**Product brief: four-wheel laser screed robot, 2 m head**

**Who and why**
- Floor contractors level fresh concrete by hand or hire ride-on machines too heavy for suspended decks.
- They need a battery-driven, radio-controlled machine that strikes off, spreads and compacts concrete to a rotating laser plane.

**Work**
- Strip width 2 m; layers 50 to 150 mm; aggregate up to 20 mm.
- Floor within ±3 mm of the laser plane, crossfall included.
- Push a 1,200 N bank of concrete.
- Six hours' screeding per charge at 1.7 kW average, on a 48 V supply.

**Moving about**
- Travel at 0.35 m/s or more.
- Turn within a 7 m circle, head included.
- Keep all four wheels down with one wheel 80 mm high.
- Climb 8° ramps, driving straight.
- Carry the head 250 mm clear of the ground.

**Size and handling**
- At most 500 kg ready to work.
- Fit a 3.0 m lorry bed and pass a site opening 2.3 m wide and 2.3 m high with the head up.
- Crane-lifted level.
- A foothold at one end carries 800 N.

**Environment and safety**
- Wet cement, rain and daily hosing.
- Stop from the machine and by radio; one fault must not defeat it.
- The head comes off on site for cleaning or transport.

**Volume and making**
- 120 machines a year.
- We have the usual machine builder's shop: machining, sheet work, welding, painting, electrical assembly. Regular suppliers offer castings, forgings, mouldings, extrusions, rubber, heat treatment, plating and circuit boards.

# The design

**What the head does to the wheels**

I start with the forces. The bank pushes on the blade with 1,200 N, and the float adds perhaps 100 N. If the blade snags on a form, the wheels push with all their rated torque, to which I limit their drivers, so that case sizes the structure.

Four 500 mm wheels at 135 N m give 4 × 135 / 0.25 = 2,160 N. That covers the bank. With the head up, an 8° ramp needs only about 570 N at 420 kg. Each wheel gets a 48 V, 300 W servo with brake on a 180:1 hollow-output reducer: 3,000 / 180 = 16.7 rpm, or 0.44 m/s.

The head hangs behind the machine so that it wipes out the wheel tracks. It also unloads the far axle. I therefore put the 68 kg battery over that axle, at the power end. It gives the axle 68 × 1.145 / 1.05 = 74 kg of the roughly 114 kg I estimate there. For the same reason the head is mostly aluminium sheet and plate.

**Turning on rough ground**

Skid steering would scrub the tyres sideways through mesh and base. Steered wheels need room: a 500 mm tyre turned 30° swings 125 mm inward, and I have 65 mm between tyre and frame. A centre pivot needs neither. It turns ±30° on a 40 mm king pin, and a 40 mm shaft behind that lets the two frames rock ±8°.

Dragging the lighter end sideways at 0.6 grip takes 0.6 × 1,120 N × 0.645 m = 433 N m. The 5 kN electric cylinder gives 630 N m at its shortest lever, 127 mm. I use electric cylinders throughout, because a burst hydraulic hose would put oil on the fresh floor.

Each stub axle is 42CrMo4 in two 30207 taper roller bearings behind a double-lip seal. A sideways scrub of 910 N at 250 mm radius puts 227 N m into the 30 mm hub seat, the thinnest section that it bends, or about 86 MPa; fatigue at its keyway is still to be worked out.

**Holding the sole level and on grade**

With rigid arms alone, a 35° lift would tip the head by 35°. A fixed parallel link keeps it upright but cannot trim it. So the link is itself a cylinder, 390 mm between pins like the arms and 170 mm below them. Its ±18 mm gives ±6° of pitch. The bank loads it with 1,200 × 515 / 170 = 3.6 kN; a snag at the lowest grade setting makes that 7.7 kN, against 10 kN rated.

The lift cylinder gives 860 N m at its shortest lever. Head, carrier, rods and 20 kg of clinging concrete, about 137 kg, need 137 × 9.81 × 0.39 = 524 N m, and the lift frame itself a little more.

One height axis cannot correct crossfall, so two ball-screw cylinders work 1,260 mm apart, each beside a chromed tubular guide rod of 38.1 mm. They lift about 1.1 kN between them and are rated 2 kN each. Self-aligning couplers keep rod bending off the rams. One head foot is pinned; the other's pin rides in bronze blocks in two slotted steel plates, because unequal strokes change the distance between the feet.

The bank bends each rod to about 61 MPa: 600 N × 0.489 m over a section modulus of 4,800 mm³. A snag at one end puts 2.7 kN × 0.529 m into the nearer rod, about 300 MPa, which is why it is hardened shaft steel. Its yield and its M24 foot joint, under 0.8 kN m, must still be checked. The sole tilts a little as the bank bends the rods, so a tilt sensor sits on the head, below the rods, and the pitch axis takes it out.

**Cut, carry, shake**

A steel plough blade strikes off 18 mm high. The auger behind it, 111 mm across, cuts to grade and carries the surplus away from its gearbox. Only in front of the gearbox does the blade run at grade. The ribs stand 30 mm clear of the flight, so 20 mm stones pass.

The float is a hollow aluminium extrusion under a 3 kN, 3,000 rpm vibration motor. Four rubber mounts total 480 N/mm. With about 24 kg moving, the float bounces at √(480,000/24)/2π = 22.5 Hz, well under the 50 Hz drive. The rear mounts are twice as stiff as the front ones, because the float's weight hangs nearer to them.

**How it is made**

At 120 machines a year I avoid castings and press tools. Frames are laser-cut S355 plate, with S235 for the deck and the folded nose band, welded in jigs. Pivot holes are bored or reamed after welding, so weld distortion does not reach the bushes. Arms and carrier are sawn tube. Pins are C45, induction-hardened and ground, and the frame hinges have greased bronze bushes. The body panels and the hood are folded DC01 sheet. The crowned lid is vacuum-formed ASA, which needs one simple tool and draft on its skirt. Steel wearing plates are bolted to the aluminium head lugs and can be changed.

Drives, cylinders, receivers, battery and drivers are bought in.

**Leads, assembly and service**

The leads to the head end leave through the body's open notch, cross the centre joint in one loop, and run under the hood. Those for the head and the grade axes go on under saddles on the lift frame and the carrier. The servo leads are 13 mm thick, which sets clips and grommets.

The power-end frame comes first, then the steering cylinder and knuckle, the head-end frame, axles, lift frame, carrier and grade axes. The head is built on a bench and pinned on. Masts, electrics and covers follow. The head comes off with three plugs, one clip and two pins. The battery slides out through a hatch over the step.

Two contactors in series feed the drives. Each has its own stop channel, through one contact of both buttons and one radio relay. Either opens the 48 V, and brakes and screws hold the wheels and cylinders.

**Against the brief**

- Strip width: met at the trailing blade, 2,000 mm. At the end away from the gearbox the flight stops about 60 mm short of the plough's end, so the float must press down an 18 mm ridge there; to be tested.
- Layers: met. With level arms the sole reaches 10 to 210 mm above the base. The axle lobes clear it by 175 mm, so they wade if concrete is heaped higher.
- Aggregate: met, 30 mm at the ribs.
- ±3 mm: to be tested.
- 1,200 N bank: met in torque, 2,160 N at the wheels. Bank and float need a grip of 0.32, which in wet concrete is to be tested; so is the tyres' own drag, for which 860 N is left. If grip falls short, it needs ballast.
- Six hours at 48 V: met when new, 11.5 kWh against 10.2, if the supplier confirms that 89% can be drawn, cold included. Once aged below 89% of its capacity, the pack misses it even if drawn empty, and must be replaced.
- Speed: met, 0.44 m/s.
- Turning: met. The head-end axle runs at (645 + 405 cos 30°) / sin 30° = 1,991 mm; the head's outer corner sweeps √(2,991² + 1,055²) = 3,172 mm, a 6.3 m circle.
- One wheel 80 mm high: met. That is 5.6° over the 822 mm track when it runs straight and up to 6.7° at full lock, and the joint gives 8°.
- 8° ramp: traction met, 570 N against 2,160 N; stability to be tested.
- Head clearance: met with the grade axes at zero, 60 + 390 sin 35° = 284 mm.
- Mass: about 420 kg by my estimate, inside the limit but 50 kg over the 370 kg I aimed at; to be weighed.
- Size: met. It is 2,585 mm long, about 2,650 with pitch at its end; 2,008 mm wide over the bolt heads; about 2,110 mm high at worst, with the receivers at the top of their masts.
- Crane lift: two post eyes and a swivel eye at the step, under a spreader that isn't in the model yet. The step eye takes about 120 kg of its rated 400; level hang to be tested.
- Foothold: not shown at a corner, where the nearest bolt takes most of the load; to be worked out. Spread along the edge, 800 N gives 156 N m, about 77 MPa across the root against a yield of 235.
- Hosing: not met, because the body's notch is open as drawn; to be tested once it is closed. The lid needs a seal too: at the rear its skirt overlaps the shell by only 10 mm. The notch needs a cover that closes round the leads and leaves the isolator within reach. That has still to be worked out: the servo leads lie 13.4 mm apart between centres and are 13 mm thick, which leaves 0.4 mm for a seal between them, so the bundle must be spread first. The hatch reaches down over the body's three rear screws, which press a seal 24 mm wide; if it ended above them, 6 mm would be left along its bottom edge. The louvres are IP55, because IP54 stops splashes but not jets, and all drives and cylinders are ordered to IP65.
- Stop: two channels, compared by the controller; to be tested with faults.
- Head removal: met, by three plugs, one clip and two pins.

Some weak spots stay open. The power-end axle is light, so the controller halves the steering on slopes over 5°. With the arms high it must also limit grade and pitch, or the head meets the braces and tyres. The code for both isn't in the model yet. The auger moves at most 1.3 l/s, which a full 18 mm cut supplies at only 40 mm/s; beyond that the bank grows, and working pace needs a trial. The brief sets none, so I must ask the buyer; for more, the auger must be geared faster. Wet cement etches the bare aluminium float, so it must be washed daily, and its wear is to be tested; if it pits, it needs a stainless sole.

design.py (build123d, millimetres) builds the pieces and their assembly, and ends with product, the parts list, where each made piece names the folder of its shop programs. Its other words: bodies: what moves as one, the first standing still; joins: how the copies of a body hold; joints: a tree, each at 0 in the pose drawn; stops: copies that meet at the end of a range; loops: pins that close a linkage; rolls: how it runs on the floor; cables: drawn only; order: each copy with the way it comes from, and how far; show: about six seconds of the product at work; along: threaded on before the wire is fixed; carries: the load of its use; yearly: how many are made in a year; spec: the ratings, loads, sizes and flows of such a product; drives: what moves each axis; tools: tool points with their payload. Part 1 of 5:

FILE: design.py
"""Four-wheel, centre-pivot concrete laser screed robot with a 2 m head."""

import math
import re
from collections import defaultdict
from contextlib import contextmanager
from functools import cache

from build123d import *


# ---- Stock: sheet and plate by gauge
GA18, SKIN, GA14, GA13, GA11, GA10 = 1.21, 1.52, 1.9, 2.28, 3.04, 3.42
PLATE5, PLATE6, PLATE8, PLATE10, PLATE13, PLATE19 = 4.76, 6.35, 7.94, 9.53, 12.7, 19.05
TUBE_WALL, KNEE_WALL, COLUMN_WALL = 3, 4.5, 2.1
CLEAR = {3: 3.4, 4: 4.5, 5: 5.5, 6: 6.6, 8: 9, 10: 11, 12: 13.5, 16: 17.5}  # clearance holes
CLINCH_HOLE, RIVET_HOLE = {4: 5.4, 5: 6.4, 6: 8.7}, 9  # clinch nuts in sheet, M6 rivet nuts in tube
PITCH = {3: 0.5, 4: 0.7, 5: 0.8, 6: 1, 8: 1.25, 10: 1.5, 12: 1.75, 16: 2, 20: 2.5}
SIDES = (-1, 1)
UP, DOWN, AHEAD, BACK = (0, 0, 1), (0, 0, -1), (1, 0, 0), (-1, 0, 0)

# ---- Axes
REAR_AXLE_X, FRONT_AXLE_X, AXLE_Z = -570, 480, 250
PIVOT_X, ROCKER_Z, STEER_RANGE, ROCKER_RANGE = 75, 365, 30, 8
LIFT_X, PITCH_X, LINK_Z = 600, 990, 615
COLUMN_X, COLUMN_Y = 1067, 700
LIFT_RANGE, PITCH_RANGE, GRADE_RANGE = (-12, 35), 6, (-50, 150)
AUGER_X, AUGER_Z = 1049, 116
GRADE_Z = 60  # the finished floor, above the slab that the wheels stand on

# ---- Wheels. Along an axle, 0 is the frame's outer face.
TYRE_D = 500
TYRE_W, TREAD_BLOCKS = 76, 40
RIM_SEAT_D, RIM_FLANGE_D, RIM_W, RIM_WALL = 355.6, 385, 54, 3.5  # 14 x 1.85 drop-centre rim
RIM_WELL, RIM_WELL_W, BEAD_SEAT_W = 15, 20, 10  # one side of a bead lies in the well while the other passes the flange
RIM_BORE, VALVE_HOLE = RIM_SEAT_D - 2 * (RIM_WELL + RIM_WALL), 11.3  # for a TR412 snap-in valve
DISC_AT, DISC_D, DISC_WINDOWS, WHEEL_PLATE_D = 99, RIM_BORE - 0.4, 6, 150
WINDOW = [(100, -22, 10), (175, -62), (175, 62), (100, 22, 10)]
WHEEL_PCD, WHEEL_BOLTS = 110, 6
HUB_FLANGE_D, HUB_FLANGE, HUB_D, HUB_L, HUB_BORE = 136, 12, 70, 52, 30  # flange and bore
HUB_AT = DISC_AT - HUB_FLANGE
BEARING_BORE, BEARING_D, BEARING_W = 35, 72, 18.25  # 30207 tapered roller bearing
INNER_BEARING_AT, OUTER_BEARING_AT = 8, 52
CONE_SEAT, CUP_SEAT = BEARING_BORE + 0.02, BEARING_D - 0.03  # 35 m5 and 72 N7
SEAL_BORE, SEAL_W, SEAL_AT = 45, 8, 73
HOUSING_D, HOUSING_L, HOUSING_SPIGOT_D, HOUSING_SPIGOT, HOUSING_BORE = 88, 82, 80, 6, 64
HOUSING_FLANGE_D, HOUSING_FLANGE, HOUSING_PITCH = 132, 12, 78
AXLE_DRIVE_D, AXLE_DRIVE_END, AXLE_NUT_END, AXLE_TIP = 25, -80, -5, 168
KEY_W, KEY_H, KEY_L, KEY_DEPTH, HUB_KEYWAY = 8, 7, 36, 4, 3.3  # DIN 6885 A 8x7x36
HUB_KEY_AT, DRIVE_KEY_AT = 112, -45
GEARBOX, GEARBOX_W, SERVO = 104, 84, 60

# ---- Power-end frame
FRAME_LOW = 300
FRAME_Y, DECK_Z = 308, 440
FRAME_IN, FRAME_TOP = FRAME_Y - PLATE6, DECK_Z - GA11
TAIL_X, SIDE_END_X, NOSE_X, NOSE_Y, CROSS_X = -855, -150, -50, 258, -440
AXLE_LOBE_R = 75
EAR_R, EAR_HALF, EAR_GAP = 45, 72, 100
STEER_Z, STEER_ANCHOR, STEER_EYE = 378, (-380, -130), (170, -200)
STEP_X, STEP_Y, STEP_Z, STEP_DROP = -1050, 280, 338, 36
STEP_BOLTS = [(y, 378) for y in (-200, 0, 200)]
SHELL_SCREWS = [(x, 426) for x in (-815, -355, -190)]  # clear of the tyre
TAIL_SCREWS = [(y, 426) for y in (-220, 0, 220)]
DECK_CABLE_HOLES = [(-385, -250), (-300, 215), STEER_ANCHOR]
GROMMET_HOLE, GROMMET_BORE, TRUNK_HOLE, TRUNK_BORE = 50, 42, 60, 52
TRUNK_CLIP_AT, TRUNK_CLIP, BEAM_CLIP, CLIP_T = (-26, 42), 50, 28, 1.5
BATTERY_D, SERVO_D, MOTOR_D, SUPPLY_D, SIGNAL_D, COIL_D = 10, 13, 7, 6, 5, 4  # cables

# ---- Centre joint
KING_D, KING_SEAT, KING_BUSH_L, KING_FLANGE_D, KING_FLANGE = 40, 48, 30, 58, 4
KING_SHAFT_D, KING_PRESS = KING_D - 0.08, 0.04  # the running clearance comes off the shaft
BLOCK, BLOCK_H = 76.2, EAR_GAP - 2 * KING_FLANGE - 0.8
COLLAR_D, COLLAR_L, SPIGOT_D, SPIGOT_L = 60, 22, 20, 8
ROCKER_TUBE_D, ROCKER_TUBE_L = 69, 210
ROCKER_NIPPLE_AT = 70
ROCKER_TUBE_X = PIVOT_X + BLOCK / 2 + COLLAR_L + KING_FLANGE
ROCKER_SHAFT_L = ROCKER_TUBE_L + 2 * KING_FLANGE + 0.3
KING_L, END_WASHER = EAR_GAP + 2 * PLATE13, 8
TONGUE_Y, TONGUE_W, TONGUE_END = 110, 30, 268

# ---- Link pins and electric cylinders
PIN_D, PIN_SEAT, PIN_BUSH_L, PIN_FLANGE_D, PIN_FLANGE = 20, 25, 20, 32, 2.5
PIN_SHANK_D, PIN_PRESS = PIN_D - 0.06, 0.03
PIN_HEAD_D, PIN_HEAD, PIN_FLAT, KEEPER_AT = 36, 5, 14.5, 19.7  # a screw's head beside the flat keeps the pin from turning in its lugs
BOSS_D, BOSS_L = 38, 69.85
THREAD_RELIEF = {12: (9.4, 2.4), 16: (13, 2.8)}  # diameter and width of the groove under the washer
FORK_GAP, PIN_PLAY = BOSS_L + 2 * PIN_FLANGE + 1.2, 0.6  # room for the scatter of welded forks
EYE_D, EYE_W, EYE_R, EYE_GAP, LUG_R = 16, 24, 16, 25.5, 21
RAM_D, MOTOR_OFFSET = 22, 62
STEER_CYLINDER, LIFT_CYLINDER, PITCH_CYLINDER = (442, 200, 180), (330, 150, 90), (372, 36, 90)  # shut length, stroke, side of the motor

# ---- Head-end frame and hood
BULKHEAD_XS, BULKHEAD_TOP = (250, 325), 425
COVER_X = (BULKHEAD_XS[0] - 5, BULKHEAD_XS[1] + PLATE5 + 5)
WALL_X, WALL_TOP, WALL_LOW, WALL_CABLE_Z = 540, 645, 306, 575
POST_X, POST_W, EYE_Z, POST_EYE_R, POST_EYE_D = 605, 80, 748, 30, 34
POST_RIB_X, POST_RIB_W, POST_RIB_Z = 572, 32, (420, 715)
HOOD_X, HOOD_Z, HOOD_LOW, HOOD_R = (185, 545), (605, 655), 425, 12
HOOD_BOLTS, STRAP_L, STRAP_W = [(410, 506), (505, 506)], 155, 42
HOOD_CABLE_HOLE, HOOD_THROAT = (150, 530), 48
LIFT_ANCHOR, LIFT_EYE = (235, 505), (600, 425)
PITCH_LINK_Y, PITCH_LINK_Z = -110, 445  # 170 under the hinges, so that 18 of stroke are 6 degrees

# ---- Lift frame and carrier
ARM_Y, ARM_W, ARM_H, ARM_SETBACK = FRAME_IN - FORK_GAP / 2, 50.8, 63.5, 22
KNEE, BRACE_ANGLE, KNEE_TUBE_D, ARM_TIE_X, CHEEK_T = (625, 378), 42, 44.45, 770, GA10
BRACE_L = (LINK_Z - ARM_H / 2 - KNEE[1]) / math.sin(math.radians(BRACE_ANGLE))
BEAM_Y, BEAM_W, BEAM_H, BEAM_Z = 595, 76.2, 63.5, 595
SHOE_W, SHOE_Y = 96, (555, 748)
COLUMN_D, COLUMN_Z = 63.5, (535, 1090)
GLAND_D, GLAND_L, GLAND_LIP, GLAND_SCREW_AT, WIPER_D = COLUMN_D - 2 * COLUMN_WALL - 0.3, 42, 6, 11, 47.63
ROD_D, ROD_BUSH_D, ROD_BUSH_L, ROD_TOP = 38.1, 42.07, 38.1, 1330  # 1 1/2 inch tubular shaft
ROD_BORE, ROD_LEAD_IN, ROD_THREAD, ROD_PITCH, ROD_TAPPED, GLAND_BORE = ROD_D - 2 * 7.938, (0.5, 3), 24, 1.5, 35, 39.5
GRADE_Y, GRADE_SCREWS = 630, [(x, y) for x in (-37, 37) for y in (-15, 15)]
FOOT_Y, FOOT_Z, FOOT_L, FOOT_H, FOOT_RECESS = (COLUMN_Y + GRADE_Y) / 2, 345, 120, 44.45, 8
ROD_Z = FOOT_Z + FOOT_H / 2 - FOOT_RECESS
COUPLER_D, COUPLER_L, COUPLER_STUD, GRADE_OVERTRAVEL = 30, 40, 20, 5
RAM_Z = FOOT_Z + FOOT_H / 2 + COUPLER_L
SOCKET_D, SOCKET_SPIGOT, SOCKET_WEB, SOCKET_UP = 42, 22, 40, 50
MAST_D, MAST_WALL, MAST_TOP = 25.4, 2, 1785
RECEIVER_Z, RECEIVER_D, RECEIVER_L, RECEIVER_OUT = 1520, 66, 240, 58
CLAMP_L, CLAMP_W, CLAMP_H, CLAMP_BACK, CLAMP_SCREW_Y = 63.5, 50.8, 63.5, 21, 19
JUNCTION_Y, LAMP_Y, ARM_SENSOR_X = -490, -510, 700
SENSOR_PITCH, JUNCTION_PITCH, LAMP_PITCH = 76, 100, 60
SADDLE_Y, SADDLE_PITCH, BEAM_CLIP_YS, BEAM_CLIP_UP = 125, 90, (-280, 400), 18
LANE = SERVO_D + 0.5

# ---- Head
HEAD_X, HEAD_Y, HEAD_TOP, HEAD_FRONT_LOW, HEAD_REAR_LOW = (885, 1190), 990, 230, 135, 80
HEAD_T, FOOT_SLOT = GA10, (-6, 21)  # unequal grade strokes draw the far foot up to 15 along its slot
HEAD_LUG_TOP, HEAD_LUG_BOLTS = -40, [(y, -60) for y in (-25, 25)]  # about the pin
SLIDE_BLOCK, SLIDE_FLANGE, SLIDE_R, SLIDE_PLAY = (36, 30), (40, 44.45), 4, 0.06
STONE_GAP = 30  # between the flight and the ribs, for 20 mm aggregate
PLOUGH_LIFT, PLOUGH_STEP_Y = 18, -805  # the blade leaves the auger 18 to cut, but runs at grade before the gearbox and its seals
PLOUGH_BOLTS = [(y, 175) for y in range(-900, 901, 300)]
AUGER_TUBE_D, AUGER_Y, FLIGHT_H, FLIGHT_PITCH, FLIGHT_TURNS = 73.025, (-815, 940), 19.05, 116, 15
AUGER_WALL, STUB_D, STUB_PLUG, STUB_END_Y = 2, 25, 15, 1003
PILLOW_Y, PILLOW_H, PILLOW_PITCH, PILLOW_FOOT = 968, 36.5, 105, 15  # UCP205 pillow block
DRUM_Y, DRUM_D, DRUM_H, DRUM_FLANGE, DRUM_PITCH, DRUM_CAP_D = -862, 139.7, 187, 164, 114, 146
DRUM_WALL, MOTOR_HOLE = 2, 120
TORQUE_ARM, BUFFER_D, BUFFER_H = 100, 30, 20  # the gearmotor rides on the auger's stub, and leans on one rubber buffer
HEAD_SENSOR_AT = (1140, -250)
WING_BOLTS, SHIELD_BOLTS = [(905, 205), (940, 205)], [(1125, 205), (1165, 205)]
FLOAT_X, FLOAT_TOP, FLOAT_WALL, FLOAT_SLOTS = (1262, 1443), 132, 3, (1305, 1380)
TRAIL_X, TRAIL_SCREWS = 1535, [(1431, y) for y in range(-900, 901, 225)]
TRAIL_T, REBATE_X, TRAIL_Z = GA18, 1418, FLOAT_TOP - 1.5  # the blade's flange lies in a rebate, under the outriggers
FLOAT_ARM_Y, FLOAT_ARM_GAP, MOUNT_D, MOUNT_H = 560, 44, 50, 45
MOUNT_XS = (1228, 1428)  # the rear mount is twice as stiff, so that the float's centre of mass hangs between them without tilt
OUTRIGGER_W, MOUNT_STUDS, JACK_NUT, JACK_ROOM = 50.8, (12, 33), 5, 4  # nuts on the upper studs set the float's height and angle
BRIDGE_Z, BRIDGE_HALF, BRIDGE_FOOT_Y, BRIDGE_W = 232, 118, 150, 150
VIBRATOR_X, VIBRATOR_H, VIBRATOR_D, VIBRATOR_L, VIBRATOR_FOOT = sum(FLOAT_SLOTS) / 2, 76, 130, 270, 12
VIBRATOR_BOLTS = [(x, y) for x in (-55, 55) for y in (-36, 36)]
CABLE_POST_X, CABLE_POST_Y, CABLE_POST_W, CABLE_POST_TOP = 1160, -470, 48, 440

# ---- Body
SHELL_Y, SHELL_LOW, SHELL_TOP = FRAME_Y + SKIN, 415, 796
SHELL_PLAN = [(-96, SHELL_Y), (-38, 251), (-4, 150)]
VENT_X, VENT_Z, VENT_PITCH, VENT_COUNT, DIAMOND = -408, 641, (26, 44), (13, 5), (19, 32)
LOUVRE, LOUVRE_RIM, LOUVRE_SLATS = (355, 232, 12), 10, 10
NOTCH_Y, NOTCH_TOP = 125, 570
DESK_X, DESK_Z = -600, 925
GUTTER_W, GUTTER_Z = 24, 772  # under the lid's rear skirt; it drains through both sides
HATCH, HATCH_OPENING, HATCH_Z, GASKET = (600, 348), (540, 306), (589, 592), 2  # the battery slides out over the step
HATCH_SCREWS = [(s * y, z) for s in SIDES for y, z in ((286, 460), (286, 600), (286, 740), (100, 754))]
TOWER_X, TOWER_Y, TOWER_Z, TOWER_LOW = (-775, -735), -160, 1000, 790
TOWER_SCREWS = [(y, z) for y in (-275, -195) for z in (815, 900)]
CHARGE_AT, LEAD_AT, PENDANT_AT, PENDANT_LEAN = (-782, 696), (-728, 855), (-604, 738), 34
DISPLAY_LEAD_AT = (-800, -234)
STOP_AT, KEY_AT = (215, 893), (-110, 893)
STICKS_AT, DESK_STOP_AT, ANTENNA_AT, BEACON_AT = [(-690, -60), (-690, 60)], (-640, -215), (-625, -160), (-478, -205)
LID_TOP, LID_SHOULDER, LID_EDGE, LID_DIP, LID_WALL = 862, 800, (786, 748), (-250, -95), 2.8
LID_GAP, LID_DRAFT = 5.5, 3.5  # the skirt flares to leave its forming tool
LID_INSET, LID_NOSE_INSET, LID_REAR_INSET = 66, 190, 22
LID_SCREWS = [(x, y) for x in (-385, -265) for y in (-170, 170)]

# ---- Inside the body
BATTERY_X, BATTERY = -665, (360, 460, 285)
BATTERY_BOLTS = [(x, y) for x in (-120, 120) for y in (-248, 248)]
PANEL_X, PANEL_Y, PANEL_ROOF_X = -420, 225, -240
PANEL_FEET = [(-462, y) for y in (-190, -60, 60, 190)]
# Units on the panel: depth, width, height, and the (y, z) of each
UNITS = {
    "Servo driver": ((100, 36, 130), [(-195 + 46 * k, 742) for k in range(7)]),
    "Controller": ((70, 100, 130), [(163, 742)]),
    "Motor driver": ((70, 36, 100), [(-200 + 42 * k, 555) for k in range(4)]),
    "Fuse block": ((45, 64, 100), [(-16, 555)]),
    "Contactor": ((62, 46, 70), [(47, 555), (99, 555)]),
    "Converter": ((50, 90, 100), [(173, 555)]),
}
UNIT_EAR, PANEL_CABLE_HOLE, PANEL_SLOT = 8, (140, 641), (110, 24)
BOARD, BOARD_HOLES, BOARD_AT, STANDOFF = (120, 80, 1.6), (110, 70), (0, 765), 10
BOARD_PLUGS = {"supply": (-38, -30), "controller": (-14, -30), "contactor": (14, -30), "fan": (38, -30), "stop": (-38, 30), "radio": (-14, 30), "key": (12, 30), "beacon": (36, 30)}
FAN_X, FAN_Y, FAN_Z, FAN, FAN_PITCH = -300, 288, 640, 120, 105
FAN_FEET = [(FAN_X + x, FAN_Y - 22) for x in (-76, 76)]
ISOLATOR_X, ISOLATOR_Y, ISOLATOR_Z = -48, -55, 515
ISOLATOR_FEET = [(-72, ISOLATOR_Y + y) for y in (-28, 28)]
MAIN_FUSE_AT, RADIO_AT = (-170, -55), (-790, 60)
BATTERY_FEET = [(BATTERY_X + x, y) for x, y in BATTERY_BOLTS]
MAIN_FUSE_FEET = [(MAIN_FUSE_AT[0] + s * 48, MAIN_FUSE_AT[1]) for s in SIDES]
DECK_NUTS = [*BATTERY_FEET, *PANEL_FEET, *FAN_FEET, *ISOLATOR_FEET, *MAIN_FUSE_FEET, TRUNK_CLIP_AT]


# ---------------------------------------------------------------- sketch helpers

def outline(*corners):
    """A face through corners (x, y), or (x, y, radius) where one is rounded."""
    points, runs = [Vector(c[0], c[1]) for c in corners], []
    for k, (corner, p) in enumerate(zip(corners, points)):
        a, b = (points[k - 1] - p).normalized(), (points[(k + 1) % len(points)] - p).normalized()
        if len(corner) == 2:
            runs.append((p, None, p))
            continue
        half, r = math.radians(a.get_angle(b)) / 2, corner[2]
        runs.append((p + a * (r / math.tan(half)), p + (a + b).normalized() * (r / math.sin(half) - r), p + b * (r / math.tan(half))))
    edges = []
    for (start, middle, end), following in zip(runs, runs[1:] + runs[:1]):
        edges += [Edge.make_three_point_arc(start, middle, end)] if middle is not None else []
        edges += [Edge.make_line(end, following[0])] if (following[0] - end).length > 1e-6 else []
    face = Face(Wire(edges))
    return face if face.normal_at().Z > 0 else -face


def lobed(*corners):
    """A face drawn anticlockwise round corners (x, y) and circles (x, y, radius), with tangents between them."""
    rings = [(Vector(c[0], c[1]), c[2] if len(c) > 2 else 0) for c in corners]
    turns = [math.atan2((q - p).Y, (q - p).X) - math.acos((r - s) / (q - p).length) for (p, r), (q, s) in zip(rings, rings[1:] + rings[:1])]
    on = lambda ring, turn: ring[0] + Vector(math.cos(turn), math.sin(turn)) * ring[1]
    edges = []
    for k, ring in enumerate(rings):
        if ring[1]:
            sweep = (turns[k] - turns[k - 1]) % math.tau
            edges.append(Edge.make_three_point_arc(on(ring, turns[k - 1]), on(ring, turns[k - 1] + sweep / 2), on(ring, turns[k])))
        edges.append(Edge.make_line(on(ring, turns[k]), on(rings[(k + 1) % len(rings)], turns[k])))
    return Face(Wire(edges))


def folded(points, thickness, radius):
    """The section of bent sheet: one face runs through the points, the metal lies to its left, radius is inside the bends."""
    points = [Vector(*p) for p in points]
    ways = [(b - a).normalized() for a, b in zip(points, points[1:])]
    face, back = [], []
    for p, a, b in zip(points, ways[:1] + ways, ways + ways[-1:]):
        q = p + Vector(-(a + b).Y, (a + b).X) * (thickness / (1 + a.dot(b)))
        turn = a.cross(b).Z
        radii = [(), ()] if abs(turn) < 1e-9 else [(radius + thickness,), (radius,)][::1 if turn > 0 else -1]
        face.append((p.X, p.Y, *radii[0]))
        back.append((q.X, q.Y, *radii[1]))
    return outline(*face, *back[::-1])


def turned(*steps, bore=0):
    """Half the section of a turned piece about z, from steps (diameter, z from, z to, chamfer at the start, at the end)."""
    corners = [(bore / 2, steps[0][1])]
    for d, start, end, first, last in ((*s, 0, 0)[:5] for s in steps):
        corners += [(d / 2 - first, start), (d / 2, start + first)] if first else [(d / 2, start)]
        corners += [(d / 2, end - last), (d / 2 - last, end)] if last else [(d / 2, end)]
    corners.append((bore / 2, steps[-1][2]))
    return Plane.XZ * outline(*[c for k, c in enumerate(corners) if c != corners[k - 1]])


def tapped_hole(d, depth, at, way):
    """The room of a blind tapped hole that enters at a point: the thread, then the core drill and its point."""
    core, drilled = (d - PITCH[d]) / 2, depth + 3 * PITCH[d]
    section = outline((0, 0), (d / 2, 0), (d / 2, depth), (core, depth), (core, drilled), (0, drilled + core * math.tan(math.radians(31))))
    return Plane(at, z_dir=way) * Solid.revolve(Plane.XZ * section, 360, Axis.Z)


def facing(at, way, x=None):
    """A place whose z axis points the given way."""
    return Plane(at, x_dir=x or ((0, 1, 0) if abs(Vector(way).normalized().X) > 0.9 else (1, 0, 0)), z_dir=way).location


def square(pitch):
    return [(x * pitch / 2, y * pitch / 2) for x in SIDES for y in SIDES]


def swung(point, centre, angle):
    p = (Vector(*point) - Vector(*centre)).rotate(Axis.Z, angle) + Vector(*centre)
    return p.X, p.Y


LOW, HIGH = (Align.CENTER, Align.CENTER, Align.MIN), (Align.CENTER, Align.CENTER, Align.MAX)
CUT = Mode.SUBTRACT


# ---------------------------------------------------------------- wheels and axles

@cache
def rim_section():
    """Radial height above the rim's bore, and width, of its section."""
    seat, out = RIM_WELL + RIM_WALL, RIM_W / 2
    top, inner, well = seat + (RIM_FLANGE_D - RIM_SEAT_D) / 2, out - RIM_WALL, RIM_WELL_W / 2
    half = [(0, well + 2.5), (RIM_WELL, inner - BEAD_SEAT_W + 2.5), (RIM_WELL, out - 5), (RIM_WELL + 5, out), (top - 1, out), (top, out - 1), (top, inner + 1), (top - 1, inner),
            (seat + 2, inner), (seat, inner - 2), (seat, inner - BEAD_SEAT_W), (RIM_WALL, well)]
    return half + [(h, -w) for h, w in half[::-1]]


VALVE = facing((-RIM_BORE / 2 - RIM_WALL, 0, 0), BACK)  # on the floor of the well, between two spokes


@cache
def make_rim():
    with BuildPart() as rim:
        revolve(Plane.XZ * outline(*[(RIM_BORE / 2 + h, w) for h, w in rim_section()]), Axis.Z)
        with Locations(VALVE):
            Hole(VALVE_HOLE / 2, 2 * RIM_WALL)
    return rim.part


@cache
def make_wheel_disc():
    with BuildPart() as disc:
        with BuildSketch():
            Circle(DISC_D / 2)
            Circle(HUB_D / 2 + 0.15, mode=CUT)
            with PolarLocations(0, DISC_WINDOWS):
                add(outline(*WINDOW), mode=CUT)
            with PolarLocations(WHEEL_PCD / 2, WHEEL_BOLTS, 30):
                Circle(CLEAR[12] / 2, mode=CUT)
        extrude(amount=PLATE8)
    return disc.part


@cache
def make_wheel_plate():
    with BuildPart() as plate:
        with BuildSketch():
            Circle(WHEEL_PLATE_D / 2)
            Circle(HUB_D / 2 + 0.5, mode=CUT)
            with PolarLocations(WHEEL_PCD / 2, WHEEL_BOLTS, 30):
                Circle(CLEAR[12] / 2, mode=CUT)
        extrude(amount=GA11)
    return plate.part


@cache
def make_hub():
    with BuildPart() as hub:
        revolve(turned((HUB_FLANGE_D, 0, HUB_FLANGE, 1, 1), (HUB_D, HUB_FLANGE, HUB_L, 0, 4)), Axis.Z)
        revolve(turned((HUB_BORE, 0, HUB_L, 0, 0)), Axis.Z, mode=CUT)
        chamfer([e for e in hub.edges().filter_by(GeomType.CIRCLE) if e.radius == HUB_BORE / 2], 1)
        with PolarLocations(WHEEL_PCD / 2, WHEEL_BOLTS, 30):
            Hole(12 / 2)
        Box(HUB_BORE / 2 + HUB_KEYWAY, KEY_W, HUB_L, align=(Align.MIN, Align.CENTER, Align.MIN), mode=CUT)
    return hub.part


@cache
def make_stub_axle():
    shoulder, hub_end = OUTER_BEARING_AT + BEARING_W, HUB_AT + HUB_L - 3
    with BuildPart() as axle:
        revolve(turned((AXLE_DRIVE_D - 0.02, AXLE_DRIVE_END, AXLE_NUT_END, 1),
                       (BEARING_BORE, AXLE_NUT_END, INNER_BEARING_AT, 1.5),  # M35x1.5 for a GUK bearing lock nut
                       (BEARING_BORE - 2.4, INNER_BEARING_AT, INNER_BEARING_AT + 3),
                       (CONE_SEAT, INNER_BEARING_AT + 3, shoulder, 0.5),
                       (SEAL_BORE, shoulder, HUB_AT, 1, 0.5),
                       (HUB_BORE - 0.02, HUB_AT, hub_end, 0, 1),
                       (20, hub_end, AXLE_TIP, 0, 2)), Axis.Z)
        for d, z in ((AXLE_DRIVE_D, DRIVE_KEY_AT), (HUB_BORE, HUB_KEY_AT)):
            with BuildSketch(Plane.YZ.offset(d / 2 - KEY_DEPTH)):
                with Locations((0, z)):
                    SlotOverall(KEY_L + 0.2, KEY_W, rotation=90)
            extrude(amount=KEY_H, mode=CUT)
    return axle.part


@cache
def make_axle_housing():
    shoulder = INNER_BEARING_AT + BEARING_W
    with BuildPart() as housing:
        revolve(turned((HOUSING_SPIGOT_D, -HOUSING_SPIGOT, 0, 1), (HOUSING_FLANGE_D, 0, HOUSING_FLANGE, 0.5, 1), (HOUSING_D, HOUSING_FLANGE, HOUSING_L, 0, 2)), Axis.Z)
        revolve(turned((CUP_SEAT, -HOUSING_SPIGOT, shoulder), (HOUSING_BORE, shoulder, OUTER_BEARING_AT), (CUP_SEAT, OUTER_BEARING_AT, HOUSING_L)), Axis.Z, mode=CUT)
        mouths = [e for e in housing.edges().filter_by(GeomType.CIRCLE) if e.radius == CUP_SEAT / 2]
        chamfer([e for e in mouths if not 0 < e.arc_center.Z < HOUSING_L - 1], 1)
        with Locations(*square(HOUSING_PITCH)):
            Hole(CLEAR[10] / 2)
    return housing.part


def axle_holes(x):
    """The pilot and four bolt holes of an axle housing."""
    with BuildSketch() as holes:
        with Locations((x, AXLE_Z)):
            Circle(HOUSING_SPIGOT_D / 2 + 0.15)
            with Locations(*square(HOUSING_PITCH)):
                Circle(CLEAR[10] / 2)
    return holes.sketch


# ---------------------------------------------------------------- power-end frame

@cache
def make_rear_side():
    x, low = REAR_AXLE_X, AXLE_Z - AXLE_LOBE_R
    with BuildPart() as side:
        with BuildSketch(Plane.XZ):
            add(outline((TAIL_X, FRAME_TOP), (TAIL_X, FRAME_LOW), (x - 125, FRAME_LOW, 40), (x - 62, low, 40), (x + 62, low, 40), (x + 125, FRAME_LOW, 40),
                        (SIDE_END_X, FRAME_LOW), (SIDE_END_X, FRAME_TOP)))
            add(axle_holes(x), mode=CUT)
            with Locations(*SHELL_SCREWS):
                Circle(6 / 2, mode=CUT)
        extrude(amount=PLATE6 / 2, both=True)
    return side.part


@cache
def make_tail_plate():
    with BuildPart() as plate:
        with BuildSketch(Plane.YZ):
            add(outline((-FRAME_IN, FRAME_LOW), (FRAME_IN, FRAME_LOW), (FRAME_IN, FRAME_TOP), (-FRAME_IN, FRAME_TOP)))
            with Locations(*STEP_BOLTS):
                Circle(CLEAR[10] / 2, mode=CUT)
            with Locations(*TAIL_SCREWS):
                Circle(6 / 2, mode=CUT)
        extrude(amount=PLATE6)
    return plate.part


@cache
def make_cross_plate():
    with BuildPart() as plate:
        with BuildSketch(Plane.YZ):
            add(outline((-FRAME_IN, FRAME_LOW), (FRAME_IN, FRAME_LOW), (FRAME_IN, FRAME_TOP), (-FRAME_IN, FRAME_TOP)))
            with Locations((150, ROCKER_Z)):
                SlotOverall(180, 60, mode=CUT)
        extrude(amount=-PLATE6)
    return plate.part


@cache
def make_nose_band():
    corner = NOSE_X - (FRAME_Y - NOSE_Y)
    with BuildPart() as band:
        plan = [(SIDE_END_X, -FRAME_Y), (corner, -FRAME_Y), (NOSE_X, -NOSE_Y), (NOSE_X, NOSE_Y), (corner, FRAME_Y), (SIDE_END_X, FRAME_Y)]
        extrude(Plane.XY.offset(FRAME_LOW) * folded(plan, PLATE6, 8), FRAME_TOP - FRAME_LOW)
        with BuildSketch(Plane.YZ.offset(NOSE_X)):
            with Locations((-162, STEER_Z)):  # the steering cylinder swings in this window
                RectangleRounded(132, 66, 8)
        extrude(amount=-PLATE6, mode=CUT)
    return band.part


@cache
def make_spine():
    with BuildPart() as spine:
        with BuildSketch(Plane.XZ):
            add(outline((CROSS_X, FRAME_LOW), (NOSE_X - PLATE6, FRAME_LOW), (NOSE_X - PLATE6, FRAME_TOP), (CROSS_X, FRAME_TOP)))
            with Locations(((CROSS_X + NOSE_X) / 2, ROCKER_Z)):
                SlotOverall(260, 60, mode=CUT)
        extrude(amount=PLATE5 / 2, both=True)
    return spine.part


@cache
def make_pivot_ear():
    with BuildPart() as ear:
        with BuildSketch():
            add(lobed((NOSE_X - PIVOT_X, -EAR_HALF), (0, 0, EAR_R), (NOSE_X - PIVOT_X, EAR_HALF)))
            Circle(KING_D / 2, mode=CUT)
        extrude(amount=PLATE13)
    return ear.part


@cache
def make_cylinder_lug():
    reach = LIFT_X - WALL_X
    with BuildPart() as lug:
        with BuildSketch():
            add(lobed((-reach, -34), (0, 0, LUG_R), (-reach, 34)))
            Circle(EYE_D / 2, mode=CUT)
        extrude(amount=PLATE10 / 2, both=True)
    return lug.part


@cache
def make_deck():
    half = [(TAIL_X + 2, FRAME_Y - 2), *[(x - 4, y - 3.52) for x, y in SHELL_PLAN]]
    with BuildPart() as deck:
        with BuildSketch():
            add(outline(*half, *[(x, -y) for x, y in half[::-1]]))
            with Locations(*DECK_NUTS):
                Circle(CLINCH_HOLE[6] / 2, mode=CUT)
            with Locations(*DECK_CABLE_HOLES):
                Circle(GROMMET_HOLE / 2, mode=CUT)
        extrude(amount=GA11)
    return deck.part


@cache
def make_step():
    r, tip = 5, STEP_X - TAIL_X
    relief = r + PLATE5 + 2
    with BuildPart() as step:
        tread = folded([(-PLATE5, 60), (-PLATE5, 0), (tip, 0), (tip, -STEP_DROP)], PLATE5, r)
        extrude(Plane.XZ * tread, STEP_Y - relief, both=True)
        skirts = folded([(STEP_Y, -STEP_DROP), (STEP_Y, 0), (-STEP_Y, 0), (-STEP_Y, -STEP_DROP)], PLATE5, r)
        extrude(Plane.YZ.offset(tip + relief) * skirts, -tip - 2 * relief)
        with BuildSketch():
            with Locations(*[(tip / 2, y) for y in (-170, 0, 170)]):
                RectangleRounded(110, 140, 15)
        extrude(amount=-PLATE5, mode=CUT)
        with BuildSketch(Plane.YZ):
            with Locations(*[(y, z - STEP_Z) for y, z in STEP_BOLTS]):
                Circle(CLEAR[10] / 2)
        extrude(amount=-PLATE5, mode=CUT)
    return step.part


# ---------------------------------------------------------------- centre joint

@cache
def make_knuckle_block():
    with BuildPart() as block:
        Box(BLOCK, BLOCK, BLOCK_H)
        Hole(KING_SEAT / 2)
        chamfer(block.edges().filter_by(GeomType.CIRCLE), 0.5)
        with BuildSketch(Plane.YZ.offset(BLOCK / 2)):
            Circle(SPIGOT_D / 2)
        extrude(amount=-SPIGOT_L - 1, mode=CUT)
        with Locations(facing((-BLOCK / 2, 0, 0), BACK)):
            Hole(6 / 2, BLOCK / 2)  # grease nipple
    return block.part


@cache
def make_rocker_shaft():
    end = COLLAR_L + ROCKER_SHAFT_L
    with BuildPart() as shaft:
        revolve(turned((SPIGOT_D - 0.1, -SPIGOT_L, 0, 1), (COLLAR_D, 0, COLLAR_L, 0, 1), (KING_SHAFT_D, COLLAR_L, end, 0, 1)), Axis.Z)
        add(tapped_hole(16, 32, (0, 0, end), (0, 0, -1)), mode=CUT)
    return shaft.part


@cache
def make_steering_arm():
    eye = (STEER_EYE[0] - PIVOT_X, STEER_EYE[1])
    with BuildPart() as arm:
        with BuildSketch():
            add(lobed((-32, -BLOCK / 2), (*eye, LUG_R + 3), (32, -BLOCK / 2)))
            with Locations(eye):
                Circle(EYE_D / 2, mode=CUT)
        extrude(amount=PLATE10 / 2, both=True)
    return arm.part


@cache
def make_stop_tongue():
    inner, outer, end = TONGUE_Y - TONGUE_W / 2, TONGUE_Y + TONGUE_W / 2, TONGUE_END - PIVOT_X
    with BuildPart() as tongue:
        extrude(outline((-32, BLOCK / 2), (32, BLOCK / 2), (85, inner, 40), (end, inner, 5), (end, outer, 5), (20, outer, 60)), PLATE19 / 2, both=True)
    return tongue.part


@cache
def make_king_pin():
    with BuildPart() as pin:
        revolve(turned((KING_SHAFT_D, -KING_L, 0, 1.5), (50, 0, 8, 0, 1.5)), Axis.Z)
        add(tapped_hole(16, 32, (0, 0, -KING_L), (0, 0, 1)), mode=CUT)
    return pin.part


@cache
def make_end_washer():
    with BuildPart() as washer:
        revolve(turned((KING_FLANGE_D - 2, 0, END_WASHER, 0, 1.5), bore=CLEAR[16]), Axis.Z)
    return washer.part


@cache
def make_rocker_tube():
    with BuildPart() as tube:
        revolve(turned((ROCKER_TUBE_D, 0, ROCKER_TUBE_L, 1, 1), bore=KING_SEAT), Axis.Z)
        chamfer([e for e in tube.edges().filter_by(GeomType.CIRCLE) if e.radius == KING_SEAT / 2], 0.5)
        with Locations(facing((ROCKER_TUBE_D / 2, 0, ROCKER_NIPPLE_AT), AHEAD)):
            Hole(6 / 2, ROCKER_TUBE_D / 2)
    return tube.part


def shouldered_pin(shank, head, fork, thread, flat=None):
    """A headed pin. Its washer stops on the shoulder just outside the fork, so that the nut can't pinch what turns inside."""
    grip, (core, relief) = fork + PIN_PLAY, THREAD_RELIEF[thread]
    with BuildPart() as pin:
        revolve(turned((thread, -grip - 1.25 * thread - 7, -grip - relief, PITCH[thread]), (core, -grip - relief, -grip), (shank, -grip, 0, 0.5), (head, 0, PIN_HEAD, 0, 1)), Axis.Z)
        if flat:
            with Locations((flat, 0, 0)):
                Box(head, head, PIN_HEAD, align=(Align.MIN, Align.CENTER, Align.MIN), mode=CUT)
    return pin.part


LINK_GRIP, HEAD_GRIP, CYLINDER_GRIP = FORK_GAP + 2 * PLATE6, FORK_GAP + 2 * PLATE10, EYE_GAP + 2 * PLATE10


@cache
def make_link_pin():
    return shouldered_pin(PIN_SHANK_D, PIN_HEAD_D, LINK_GRIP, 16, PIN_FLAT)


@cache
def make_head_pin():
    return shouldered_pin(PIN_SHANK_D, PIN_D + 8, HEAD_GRIP, 16)


@cache
def make_cylinder_pin():
    return shouldered_pin(EYE_D - 0.05, EYE_D + 8, CYLINDER_GRIP, 12)


# ---------------------------------------------------------------- head-end frame

@cache
def make_front_side():
    x, low, back, front = FRONT_AXLE_X, AXLE_Z - AXLE_LOBE_R, POST_X - POST_W / 2, POST_X + POST_W / 2
    with BuildPart() as side:
        with BuildSketch(Plane.XZ):
            add(outline((195, 440, 6), (245, FRAME_LOW), (x - 125, FRAME_LOW, 40), (x - 62, low, 40), (x + 62, low, 40), (front, 370, 60), (front, 670), (back, 670),
                        (back, 520, 10), (370, 520, 20), (310, 440, 20)))
            add(lobed((back, 670), (front, 670), (POST_X, EYE_Z, POST_EYE_R)))
            add(axle_holes(x), mode=CUT)
            with Locations((POST_X, EYE_Z)):
                Circle(POST_EYE_D / 2, mode=CUT)
            with Locations((LIFT_X, LINK_Z)):
                Circle(PIN_D / 2, mode=CUT)
            with Locations(*HOOD_BOLTS, (LIFT_X + KEEPER_AT, LINK_Z)):
                Circle(6 / 2, mode=CUT)
        extrude(amount=PLATE6 / 2, both=True)
    return side.part


@cache
def make_post_rib():
    """Stiffens the post of a lifting eye against the slant of a sling"""
    low, top = POST_RIB_Z
    with BuildPart() as rib:
        extrude(Plane.YZ * outline((0, low), (6, low), (POST_RIB_W, low + 90, 20), (POST_RIB_W, LINK_Z + 20, 20), (8, top), (0, top)), PLATE6 / 2, both=True)
    return rib.part


@cache
def make_rocker_bulkhead():
    stop = lambda y, side: swung((y, ROCKER_Z + side * PLATE19 / 2), (0, ROCKER_Z), side * ROCKER_RANGE)
    inner, outer = TONGUE_Y - TONGUE_W / 2 - 8, TONGUE_Y + TONGUE_W / 2 + 8
    low, top = FRAME_LOW + GA10, BULKHEAD_TOP - GA10
    with BuildPart() as bulkhead:
        with BuildSketch(Plane.YZ):
            add(outline((-FRAME_IN, low), (FRAME_IN, low), (FRAME_IN, top), (-FRAME_IN, top)))
            with Locations((0, ROCKER_Z)):
                Circle(ROCKER_TUBE_D / 2 + 0.15, mode=CUT)
            add(outline(*[(*stop(y, side), 3) for y, side in ((inner, -1), (outer, -1), (outer, 1), (inner, 1))]), mode=CUT)  # its edges stop the rocker
            with Locations(*[(s * 215, ROCKER_Z) for s in SIDES]):
                SlotOverall(110, 56, mode=CUT)
        extrude(amount=PLATE5)
    return bulkhead.part


@cache
def make_rocker_cover():
    """Two of them close the bulkheads into a box, which takes the twist of the lift and pitch cylinders"""
    with BuildPart() as cover:
        with BuildSketch():
            Rectangle(COVER_X[1] - COVER_X[0], 2 * FRAME_IN)
            with GridLocations(0, 430, 1, 2):
                Circle(25 / 2, mode=CUT)  # drains
        extrude(amount=GA10)
    return cover.part


@cache
def make_wall_stay():
    """Leads the pitch cylinder's thrust from the front wall into the box"""
    back, front, low, neck, top = BULKHEAD_XS[1] + PLATE5, WALL_X - PLATE5, WALL_LOW + 6, BULKHEAD_TOP - 12, PITCH_LINK_Z + 40
    with BuildPart() as stay:
        with BuildSketch(Plane.XZ):
            add(outline((back, low), (front, low), (front, top), (back + 15, neck, 15), (back, neck)))
            add(outline((back + 35, low + 35, 12), (front - 35, low + 35, 15), (front - 35, top - 65, 15), (back + 35, neck - 30, 12)), mode=CUT)
        extrude(amount=PLATE5 / 2, both=True)
    return stay.part


@cache
def make_front_wall():
    half = [(FRAME_IN - 90, WALL_LOW, 30), (FRAME_IN - 15, 195, 8), (FRAME_IN, 195), (FRAME_IN, WALL_TOP, 8)]  # its legs brace the axle housings
    with BuildPart() as wall:
        with BuildSketch(Plane.YZ):
            add(outline(*half, *[(-y, *rest) for y, *rest in half[::-1]]))
            with Locations((0, 460)):
                RectangleRounded(80, 200, 20, mode=CUT)  # lift ram
            with Locations((SADDLE_Y, WALL_CABLE_Z)):
                Circle(GROMMET_HOLE / 2, mode=CUT)
        extrude(amount=-PLATE5)
    return wall.part


@cache
def make_hinge_lug():
    with BuildPart() as lug:
        with BuildSketch(Plane.XZ):
            add(lobed((WALL_X - LIFT_X, -62), (0, 0, 26), (WALL_X - LIFT_X, 26)))
            Circle(PIN_D / 2, mode=CUT)
        extrude(amount=PLATE6 / 2, both=True)
    return lug.part


@cache
def make_lift_anchor():
    x, z = LIFT_ANCHOR
    with BuildPart() as lug:
        with BuildSketch(Plane.XZ):
            add(lobed((COVER_X[0], BULKHEAD_TOP), (COVER_X[1], BULKHEAD_TOP), (COVER_X[1], 440), (x + 27, 458), (x, z, LUG_R)))
            with Locations(LIFT_ANCHOR):
                Circle(EYE_D / 2, mode=CUT)
        extrude(amount=PLATE10 / 2, both=True)
    return lug.part


HOOD_SLOPE = math.degrees(math.atan2(HOOD_Z[1] - HOOD_Z[0], HOOD_X[1] - HOOD_X[0]))
HOOD_NOSE = Plane((HOOD_X[0], 0, HOOD_Z[0]), x_dir=(0, 1, 0), z_dir=Vector(1, 0, 0).rotate(Axis.Y, -HOOD_SLOPE))  # square to the hood's top
HOOD_NOSE_H = 140


@cache
def make_hood():
    with BuildPart() as hood:
        arch = folded([(SHELL_Y, -260), (SHELL_Y, 0), (-SHELL_Y, 0), (-SHELL_Y, -260)], SKIN, HOOD_R)
        extrude(HOOD_NOSE * arch, math.dist(*zip(HOOD_X, HOOD_Z)))
        chin = HOOD_NOSE.from_local_coords((0, -HOOD_NOSE_H, 0))
        trim = outline((chin.X, chin.Z), (290, HOOD_LOW), (HOOD_X[1], HOOD_LOW), (HOOD_X[1], HOOD_Z[1] - 25), (620, HOOD_Z[1] - 25), (620, 300), (180, 300), (180, chin.Z))
        extrude(Plane.XZ * trim, SHELL_Y, both=True, mode=CUT)
        with BuildSketch(Plane.XZ):
            with Locations(*HOOD_BOLTS):
                Circle(CLEAR[6] / 2)
        extrude(amount=SHELL_Y, both=True, mode=CUT)
    return hood.part


@cache
def make_hood_nose():
    with BuildPart() as nose:
        with BuildSketch():
            add(outline((-FRAME_Y, -HOOD_NOSE_H), (FRAME_Y, -HOOD_NOSE_H), (FRAME_Y, -SKIN, HOOD_R), (-FRAME_Y, -SKIN, HOOD_R)))
            with Locations((HOOD_CABLE_HOLE[0], HOOD_CABLE_HOLE[1] - HOOD_Z[0])):
                Circle(TRUNK_HOLE / 2, mode=CUT)
                Rectangle(HOOD_THROAT, HOOD_NOSE_H, align=(Align.CENTER, Align.MAX), mode=CUT)  # the hood lifts off and leaves the harness
        extrude(amount=SKIN)
    return nose.part


@cache
def make_hood_strap():
    with BuildPart() as strap:
        with BuildSketch():
            RectangleRounded(STRAP_L, STRAP_W, 5)
            with GridLocations(HOOD_BOLTS[1][0] - HOOD_BOLTS[0][0], 0, 2, 1):
                Circle(CLEAR[6] / 2, mode=CUT)
        extrude(amount=PLATE5)
    return strap.part


# ---------------------------------------------------------------- lift frame

def box_tube(width, height, length):
    """Square or oblong tube along x, about its middle."""
    with BuildPart() as tube:
        with BuildSketch(Plane.YZ):
            RectangleRounded(width, height, 2 * TUBE_WALL)
            RectangleRounded(width - 2 * TUBE_WALL, height - 2 * TUBE_WALL, TUBE_WALL, mode=CUT)
        extrude(amount=length / 2, both=True)
    return tube.part


def round_tube(d, wall, length):
    with BuildPart() as tube:
        with BuildSketch():
            Circle(d / 2)
            Circle(d / 2 - wall, mode=CUT)
        extrude(amount=length)
    return tube.part


ARM_L, TIE_L, KNEE_L = PITCH_X - LIFT_X - 2 * ARM_SETBACK, 2 * ARM_Y - ARM_W, 2 * (ARM_Y - ARM_W / 2 - CHEEK_T)


@cache
def make_lift_arm():
    with BuildPart() as arm:
        add(box_tube(ARM_W, ARM_H, ARM_L))
        with Locations(*[(ARM_SENSOR_X - (LIFT_X + PITCH_X) / 2 + s * SENSOR_PITCH / 2, 0, ARM_H / 2) for s in SIDES]):
            Hole(RIVET_HOLE / 2, TUBE_WALL)
    return arm.part


@cache
def make_brace():
    with BuildPart() as brace:
        with Locations((BRACE_L, 0, 0)):
            add(box_tube(ARM_W, ARM_W, 2 * BRACE_L))
        split(bisect_by=Plane((BRACE_L, 0, 0), z_dir=Vector(0, 0, 1).rotate(Axis.Y, BRACE_ANGLE)), keep=Keep.BOTTOM)
    return brace.part


@cache
def make_arm_tie():
    with BuildPart() as tie:
        add(box_tube(ARM_W, ARM_W, TIE_L))
        with Locations(*[(SADDLE_Y + s * SADDLE_PITCH / 2, 0, ARM_W / 2) for s in SIDES]):
            Hole(RIVET_HOLE / 2, TUBE_WALL)
    return tie.part


@cache
def make_knee_tube():
    return round_tube(KNEE_TUBE_D, KNEE_WALL, KNEE_L)


@cache
def make_rear_cheek():
    knee = (KNEE[0] - LIFT_X, KNEE[1] - LINK_Z)
    with BuildPart() as cheek:
        with BuildSketch(Plane.XZ):
            add(lobed((0, 0, 28), (*knee, 31), (*swung((knee[0] + 42, knee[1]), knee, BRACE_ANGLE), 16), (42, -70), (52, 12, 12)))
            Circle(BOSS_D / 2 + 0.1, mode=CUT)
        extrude(amount=CHEEK_T / 2, both=True)
    return cheek.part


@cache
def make_front_cheek():
    with BuildPart() as cheek:
        with BuildSketch(Plane.XZ):
            add(lobed((0, 0, 28), (-160, 14, 10), (-185, -62, 10), (-125, -115, 10), (-72, -115, 10)))
            Circle(BOSS_D / 2 + 0.1, mode=CUT)
        extrude(amount=CHEEK_T / 2, both=True)
    return cheek.part


@cache
def make_hinge_boss():
    with BuildPart() as boss:
        revolve(turned((BOSS_D, -BOSS_L / 2, BOSS_L / 2, 0.5, 0.5), bore=PIN_SEAT), Axis.Z)
        chamfer([e for e in boss.edges().filter_by(GeomType.CIRCLE) if e.radius == PIN_SEAT / 2], 0.5)
        with Locations(facing((BOSS_D / 2, 0, 0), AHEAD)):
            Hole(6 / 2, BOSS_D / 2)  # grease nipple
    return boss.part


@cache
def make_knee_lug():
    eye = (LIFT_EYE[0] - KNEE[0], LIFT_EYE[1] - KNEE[1])
    with BuildPart() as lug:
        with BuildSketch(Plane.XZ):
            add(lobed((0, 0, 34), (*eye, LUG_R)))
            Circle(KNEE_TUBE_D / 2 + 0.2, mode=CUT)
            with Locations(eye):
                Circle(EYE_D / 2, mode=CUT)
        extrude(amount=PLATE10 / 2, both=True)
    return lug.part


# ---------------------------------------------------------------- carrier, uprights and masts

BEAM_BACK, BEAM_LOW, BEAM_TOP = COLUMN_X - BEAM_W / 2, BEAM_Z - BEAM_H / 2, BEAM_Z + BEAM_H / 2
BEAM_TOP_HOLES = [y + s * pitch / 2 for y, pitch in ((LAMP_Y, LAMP_PITCH), (SADDLE_Y, SADDLE_PITCH)) for s in SIDES]
BEAM_BACK_HOLES = [JUNCTION_Y + s * JUNCTION_PITCH / 2 for s in SIDES]


@cache
def make_carrier_beam():
    with BuildPart() as beam:
        add(box_tube(BEAM_W, BEAM_H, 2 * BEAM_Y), rotation=(0, 0, 90))
        with Locations(*[(0, y, BEAM_H / 2) for y in BEAM_TOP_HOLES]):
            Hole(RIVET_HOLE / 2, TUBE_WALL)
        with Locations(*[facing((-BEAM_W / 2, y, 0), (-1, 0, 0)) for y in BEAM_BACK_HOLES], *[facing((BEAM_W / 2, y, BEAM_CLIP_UP), AHEAD) for y in BEAM_CLIP_YS]):
            Hole(RIVET_HOLE / 2, TUBE_WALL)
    return beam.part


@cache
def make_carrier_lug():
    back, top, low = BEAM_BACK - PITCH_X, BEAM_TOP - LINK_Z, BEAM_LOW - LINK_Z
    with BuildPart() as lug:
        with BuildSketch(Plane.XZ):
            add(lobed((0, 0, 26), (back, low + 6), (back, top), (back + 50, top), (back + 50, top + 8), (back, 26)))
            Circle(PIN_D / 2, mode=CUT)
            with Locations((KEEPER_AT, 0)):
                Circle(6 / 2, mode=CUT)
        extrude(amount=PLATE6 / 2, both=True)
    return lug.part


@cache
def make_pitch_lug():
    back, top, low = BEAM_BACK - PITCH_X, BEAM_TOP - PITCH_LINK_Z, BEAM_LOW - PITCH_LINK_Z
    with BuildPart() as lug:
        with BuildSketch(Plane.XZ):
            add(lobed((0, 0, LUG_R), (back + 60, low - 10), (back + 60, low), (back, low), (back, top - 10), (back - 14, top - 10)))
            Circle(EYE_D / 2, mode=CUT)
        extrude(amount=PLATE10 / 2, both=True)
    return lug.part


@cache
def make_shoe_plate():
    inner, outer = SHOE_Y[0] - COLUMN_Y, SHOE_Y[1] - COLUMN_Y
    with BuildPart() as plate:
        with BuildSketch():
            add(outline((-SHOE_W / 2, inner, 6), (SHOE_W / 2, inner, 6), (SHOE_W / 2, outer, 10), (-SHOE_W / 2, outer, 10)))
            Circle(COLUMN_D / 2 + 0.2, mode=CUT)
            with Locations((0, GRADE_Y - COLUMN_Y)):
                Circle(36.3 / 2, mode=CUT)  # pilot of the grade cylinder
                with Locations(*GRADE_SCREWS):
                    Circle(6 / 2, mode=CUT)
        extrude(amount=PLATE6)
    return plate.part


WRAP_T, WRAP_R, WRAP_Y = 3, 4, (SHOE_Y[0] + 8 - COLUMN_Y, SHOE_Y[1] - 7 - COLUMN_Y)


@cache
def make_shoe_wrap():
    half, (start, end) = BEAM_W / 2 + WRAP_T, WRAP_Y
    with BuildPart() as wrap:
        extrude(folded([(half, start), (half, end), (-half, end), (-half, start)], WRAP_T, WRAP_R), BEAM_H)
    return wrap.part


@cache
def make_column():
    length = COLUMN_Z[1] - COLUMN_Z[0]
    with BuildPart() as column:
        add(round_tube(COLUMN_D, COLUMN_WALL, length))
        with BuildSketch(Plane.YZ):
            with Locations((0, GLAND_SCREW_AT), (0, length - GLAND_SCREW_AT)):
                Circle(5.5 / 2)
        extrude(amount=COLUMN_D, both=True, mode=CUT)
    return column.part

@cache
def make_gland():
    with BuildPart() as gland:
        revolve(turned((GLAND_D, -GLAND_L, 0, 1), (COLUMN_D - 0.5, 0, GLAND_LIP, 0, 1.5)), Axis.Z)
        revolve(turned((ROD_BUSH_D, -GLAND_L, ROD_BUSH_L - GLAND_L), (GLAND_BORE, ROD_BUSH_L - GLAND_L, 0), (WIPER_D, 0, GLAND_LIP)), Axis.Z, mode=CUT)
        rims = gland.edges().filter_by(GeomType.CIRCLE).group_by(Axis.Z)
        chamfer([min(rim, key=lambda e: e.radius) for rim in (rims[0], rims[-1])], 0.5)
        with BuildSketch(Plane.YZ):
            with Locations((0, -GLAND_SCREW_AT)):
                Circle(5 / 2)
        extrude(amount=GLAND_D, both=True, mode=CUT)
    return gland.part


@cache
def make_guide_rod():
    length, r, (deep, taper) = ROD_TOP - ROD_Z, ROD_D / 2, ROD_LEAD_IN
    with BuildPart() as rod:
        revolve(Plane.XZ * outline((ROD_BORE / 2, 0), (r - deep, 0), (r, taper), (r, length - taper), (r - deep, length), (ROD_BORE / 2, length)), Axis.Z)
        with Locations(facing((0, 0, 0), DOWN), facing((0, 0, length), UP)):
            Hole(ROD_THREAD / 2, ROD_TAPPED)
    return rod.part


FOOT_ROD_Y, FOOT_RAM_Y, FOOT_SEAT_D, FOOT_BOLT_HOLE = COLUMN_Y - FOOT_Y, GRADE_Y - FOOT_Y, ROD_D + 0.1, 25


@cache
def make_rod_foot():
    with BuildPart() as foot:
        Box(BOSS_L, FOOT_L, FOOT_H)
        with Locations((0, FOOT_ROD_Y, FOOT_H / 2)):
            CounterBoreHole(FOOT_BOLT_HOLE / 2, FOOT_SEAT_D / 2, FOOT_RECESS)
        with Locations((0, FOOT_RAM_Y, FOOT_H / 2)):
            Hole(CLEAR[12] / 2)
        with Locations(facing((BOSS_L / 2, 0, 0), (1, 0, 0))):
            Hole(PIN_SEAT / 2)
        rims = foot.edges().filter_by(GeomType.CIRCLE)
        chamfer([e for e in rims if abs(e.arc_center.X) > 1 or e.radius == FOOT_SEAT_D / 2 and e.arc_center.Z > FOOT_H / 2 - 1], 0.5)
        with Locations(facing((0, 0, -FOOT_H / 2), DOWN)):
            Hole(6 / 2, FOOT_H / 2)  # grease nipple
    return foot.part


@cache
def make_mast_socket():
    top = SOCKET_WEB + SOCKET_UP
    with BuildPart() as socket:
        revolve(turned((ROD_THREAD, -SOCKET_SPIGOT, -3, ROD_PITCH), (ROD_THREAD - 2.4, -3, 0), (SOCKET_D, 0, top, 0.5, 2)), Axis.Z)
        with Locations((0, 0, SOCKET_WEB)):
            Cylinder(MAST_D / 2 + 0.1, SOCKET_UP, align=LOW, mode=CUT)
        with BuildSketch(Plane.YZ):
            with Locations(*[(0, z) for z in SOCKET_SCREWS]):
                Circle(6 / 2)
        extrude(amount=SOCKET_D, mode=CUT)
    return socket.part


SOCKET_SCREWS, MAST_L = (SOCKET_WEB + 18, SOCKET_WEB + 38), MAST_TOP - ROD_TOP - SOCKET_WEB


@cache
def make_mast():
    return round_tube(MAST_D, MAST_WALL, MAST_L)


@cache
def make_receiver_clamp():
    with BuildPart() as clamp:
        with Locations((CLAMP_L / 2 - CLAMP_BACK, 0, 0)):
            Box(CLAMP_L, CLAMP_W, CLAMP_H)
        Hole(26 / 2)
        with BuildSketch(Plane.YZ):
            Circle(8 / 2)
        extrude(amount=CLAMP_L, mode=CUT)
        with BuildSketch(Plane.YZ):
            with Locations(*[(s * CLAMP_SCREW_Y, s * CLAMP_SCREW_Y) for s in SIDES]):
                Circle(CLEAR[5] / 2)
        extrude(amount=CLAMP_L, both=True, mode=CUT)
    return clamp.part


# ---------------------------------------------------------------- head

HEAD_R, HEAD_UNDER, PAD_Z = 5, HEAD_TOP - HEAD_T, AUGER_Z + PILLOW_H
CABLE_POST_FEET = [(CABLE_POST_X, CABLE_POST_Y + y) for y in (22, 52)]
HEAD_SENSOR_FEET = [(HEAD_SENSOR_AT[0], HEAD_SENSOR_AT[1] + s * SENSOR_PITCH / 2) for s in SIDES]
DRUM_FEET = [(AUGER_X + x, DRUM_Y + y) for x, y in square(DRUM_PITCH)]
HEAD_NUTS = [*CABLE_POST_FEET, *HEAD_SENSOR_FEET, *DRUM_FEET]


@cache
def make_head_beam():
    with BuildPart() as beam:
        channel = folded([(HEAD_X[1], HEAD_REAR_LOW), (HEAD_X[1], HEAD_TOP), (HEAD_X[0], HEAD_TOP), (HEAD_X[0], HEAD_FRONT_LOW)], HEAD_T, HEAD_R)
        extrude(Plane.XZ * channel, HEAD_Y, both=True)
        with BuildSketch(Plane.XY.offset(HEAD_TOP)):
            with Locations((AUGER_X, DRUM_Y)):
                Circle(MOTOR_HOLE / 2)
                with Locations((TORQUE_ARM, 0)):
                    Circle(CLEAR[8] / 2)
            with Locations(*HEAD_NUTS):
                Circle(CLINCH_HOLE[6] / 2)
        extrude(amount=-HEAD_T, mode=CUT)
        with BuildSketch(Plane.YZ.offset(HEAD_X[0])):
            with Locations(*PLOUGH_BOLTS):
                Circle(CLEAR[10] / 2)
        extrude(amount=HEAD_T, mode=CUT)
    return beam.part


def head_rib(thickness):
    front, rear, low = HEAD_X[0] + HEAD_T, HEAD_X[1] - HEAD_T, AUGER_Z + FLIGHT_R + FLIGHT_H / 2 + STONE_GAP
    with BuildPart() as rib:
        section = outline((front, HEAD_FRONT_LOW + 10), (AUGER_X - 40, low, 60), (AUGER_X + 40, low, 60), (rear, HEAD_REAR_LOW + 20),
                          (rear, HEAD_UNDER - 8), (rear - 8, HEAD_UNDER), (front + 8, HEAD_UNDER), (front, HEAD_UNDER - 8))
        extrude(Plane.XZ * section, thickness / 2, both=True)
    return rib.part


@cache
def make_head_rib():
    return head_rib(PLATE10)


@cache
def make_arm_rib():
    """Lies straight under a float arm, so that the vibration doesn't bend the beam's sheet at the arm's weld"""
    return head_rib(PLATE5)


@cache
def make_end_plate():
    with BuildPart() as plate:
        with BuildSketch(Plane.XZ):
            add(outline((HEAD_X[0], HEAD_TOP + 4, 8), (HEAD_X[0], 180, 8), (AUGER_X - 100, 180, 15), (AUGER_X - 80, PAD_Z, 5), (AUGER_X + 80, PAD_Z, 5),
                        (AUGER_X + 95, 180, 15), (HEAD_X[1] + 4, 180, 8), (HEAD_X[1] + 4, HEAD_TOP + 4, 8)))
            with Locations(*WING_BOLTS, *SHIELD_BOLTS):
                Circle(CLEAR[8] / 2, mode=CUT)
        extrude(amount=PLATE6 / 2, both=True)
    return plate.part


@cache
def make_bearing_pad():
    with BuildPart() as pad:
        with BuildSketch():
            Rectangle(146, 2 * (HEAD_Y - PILLOW_Y))
            with GridLocations(PILLOW_PITCH, 0, 2, 1):
                Circle(CLEAR[10] / 2, mode=CUT)
        extrude(amount=PLATE13)
    return pad.part


def pivot_plate(shape, thickness, *openings):
    """A plate about the head's pin, with the two holes that bolt a lug and its wearing plate together."""
    with BuildPart() as plate:
        with BuildSketch(Plane.YZ):
            add(shape)
            add(openings, mode=CUT)
            with Locations(*HEAD_LUG_BOLTS):
                Circle(CLEAR[10] / 2, mode=CUT)
        extrude(amount=thickness / 2, both=True)
    return plate.part


PLATE_FOOT = [(s * 42, HEAD_LUG_BOLTS[0][1] - 17, 6) for s in SIDES]


@cache
def make_head_lug():
    low = HEAD_TOP - FOOT_Z
    return pivot_plate(outline((-70, low), (70, low), (42, HEAD_LUG_TOP, 8), (-42, HEAD_LUG_TOP, 8)), PLATE10)


@cache
def make_eye_plate():
    return pivot_plate(lobed(*[(y - math.copysign(r, y), z + r, r) for y, z, r in PLATE_FOOT], (0, 0, 26)), PLATE6, Circle(PIN_D / 2), Pos(0, -KEEPER_AT) * Circle(6 / 2))


SLIDE_WINDOW, SLIDE_WINDOW_Y = (SLIDE_BLOCK[0] + FOOT_SLOT[1] - FOOT_SLOT[0], SLIDE_BLOCK[1] + SLIDE_PLAY), sum(FOOT_SLOT) / 2
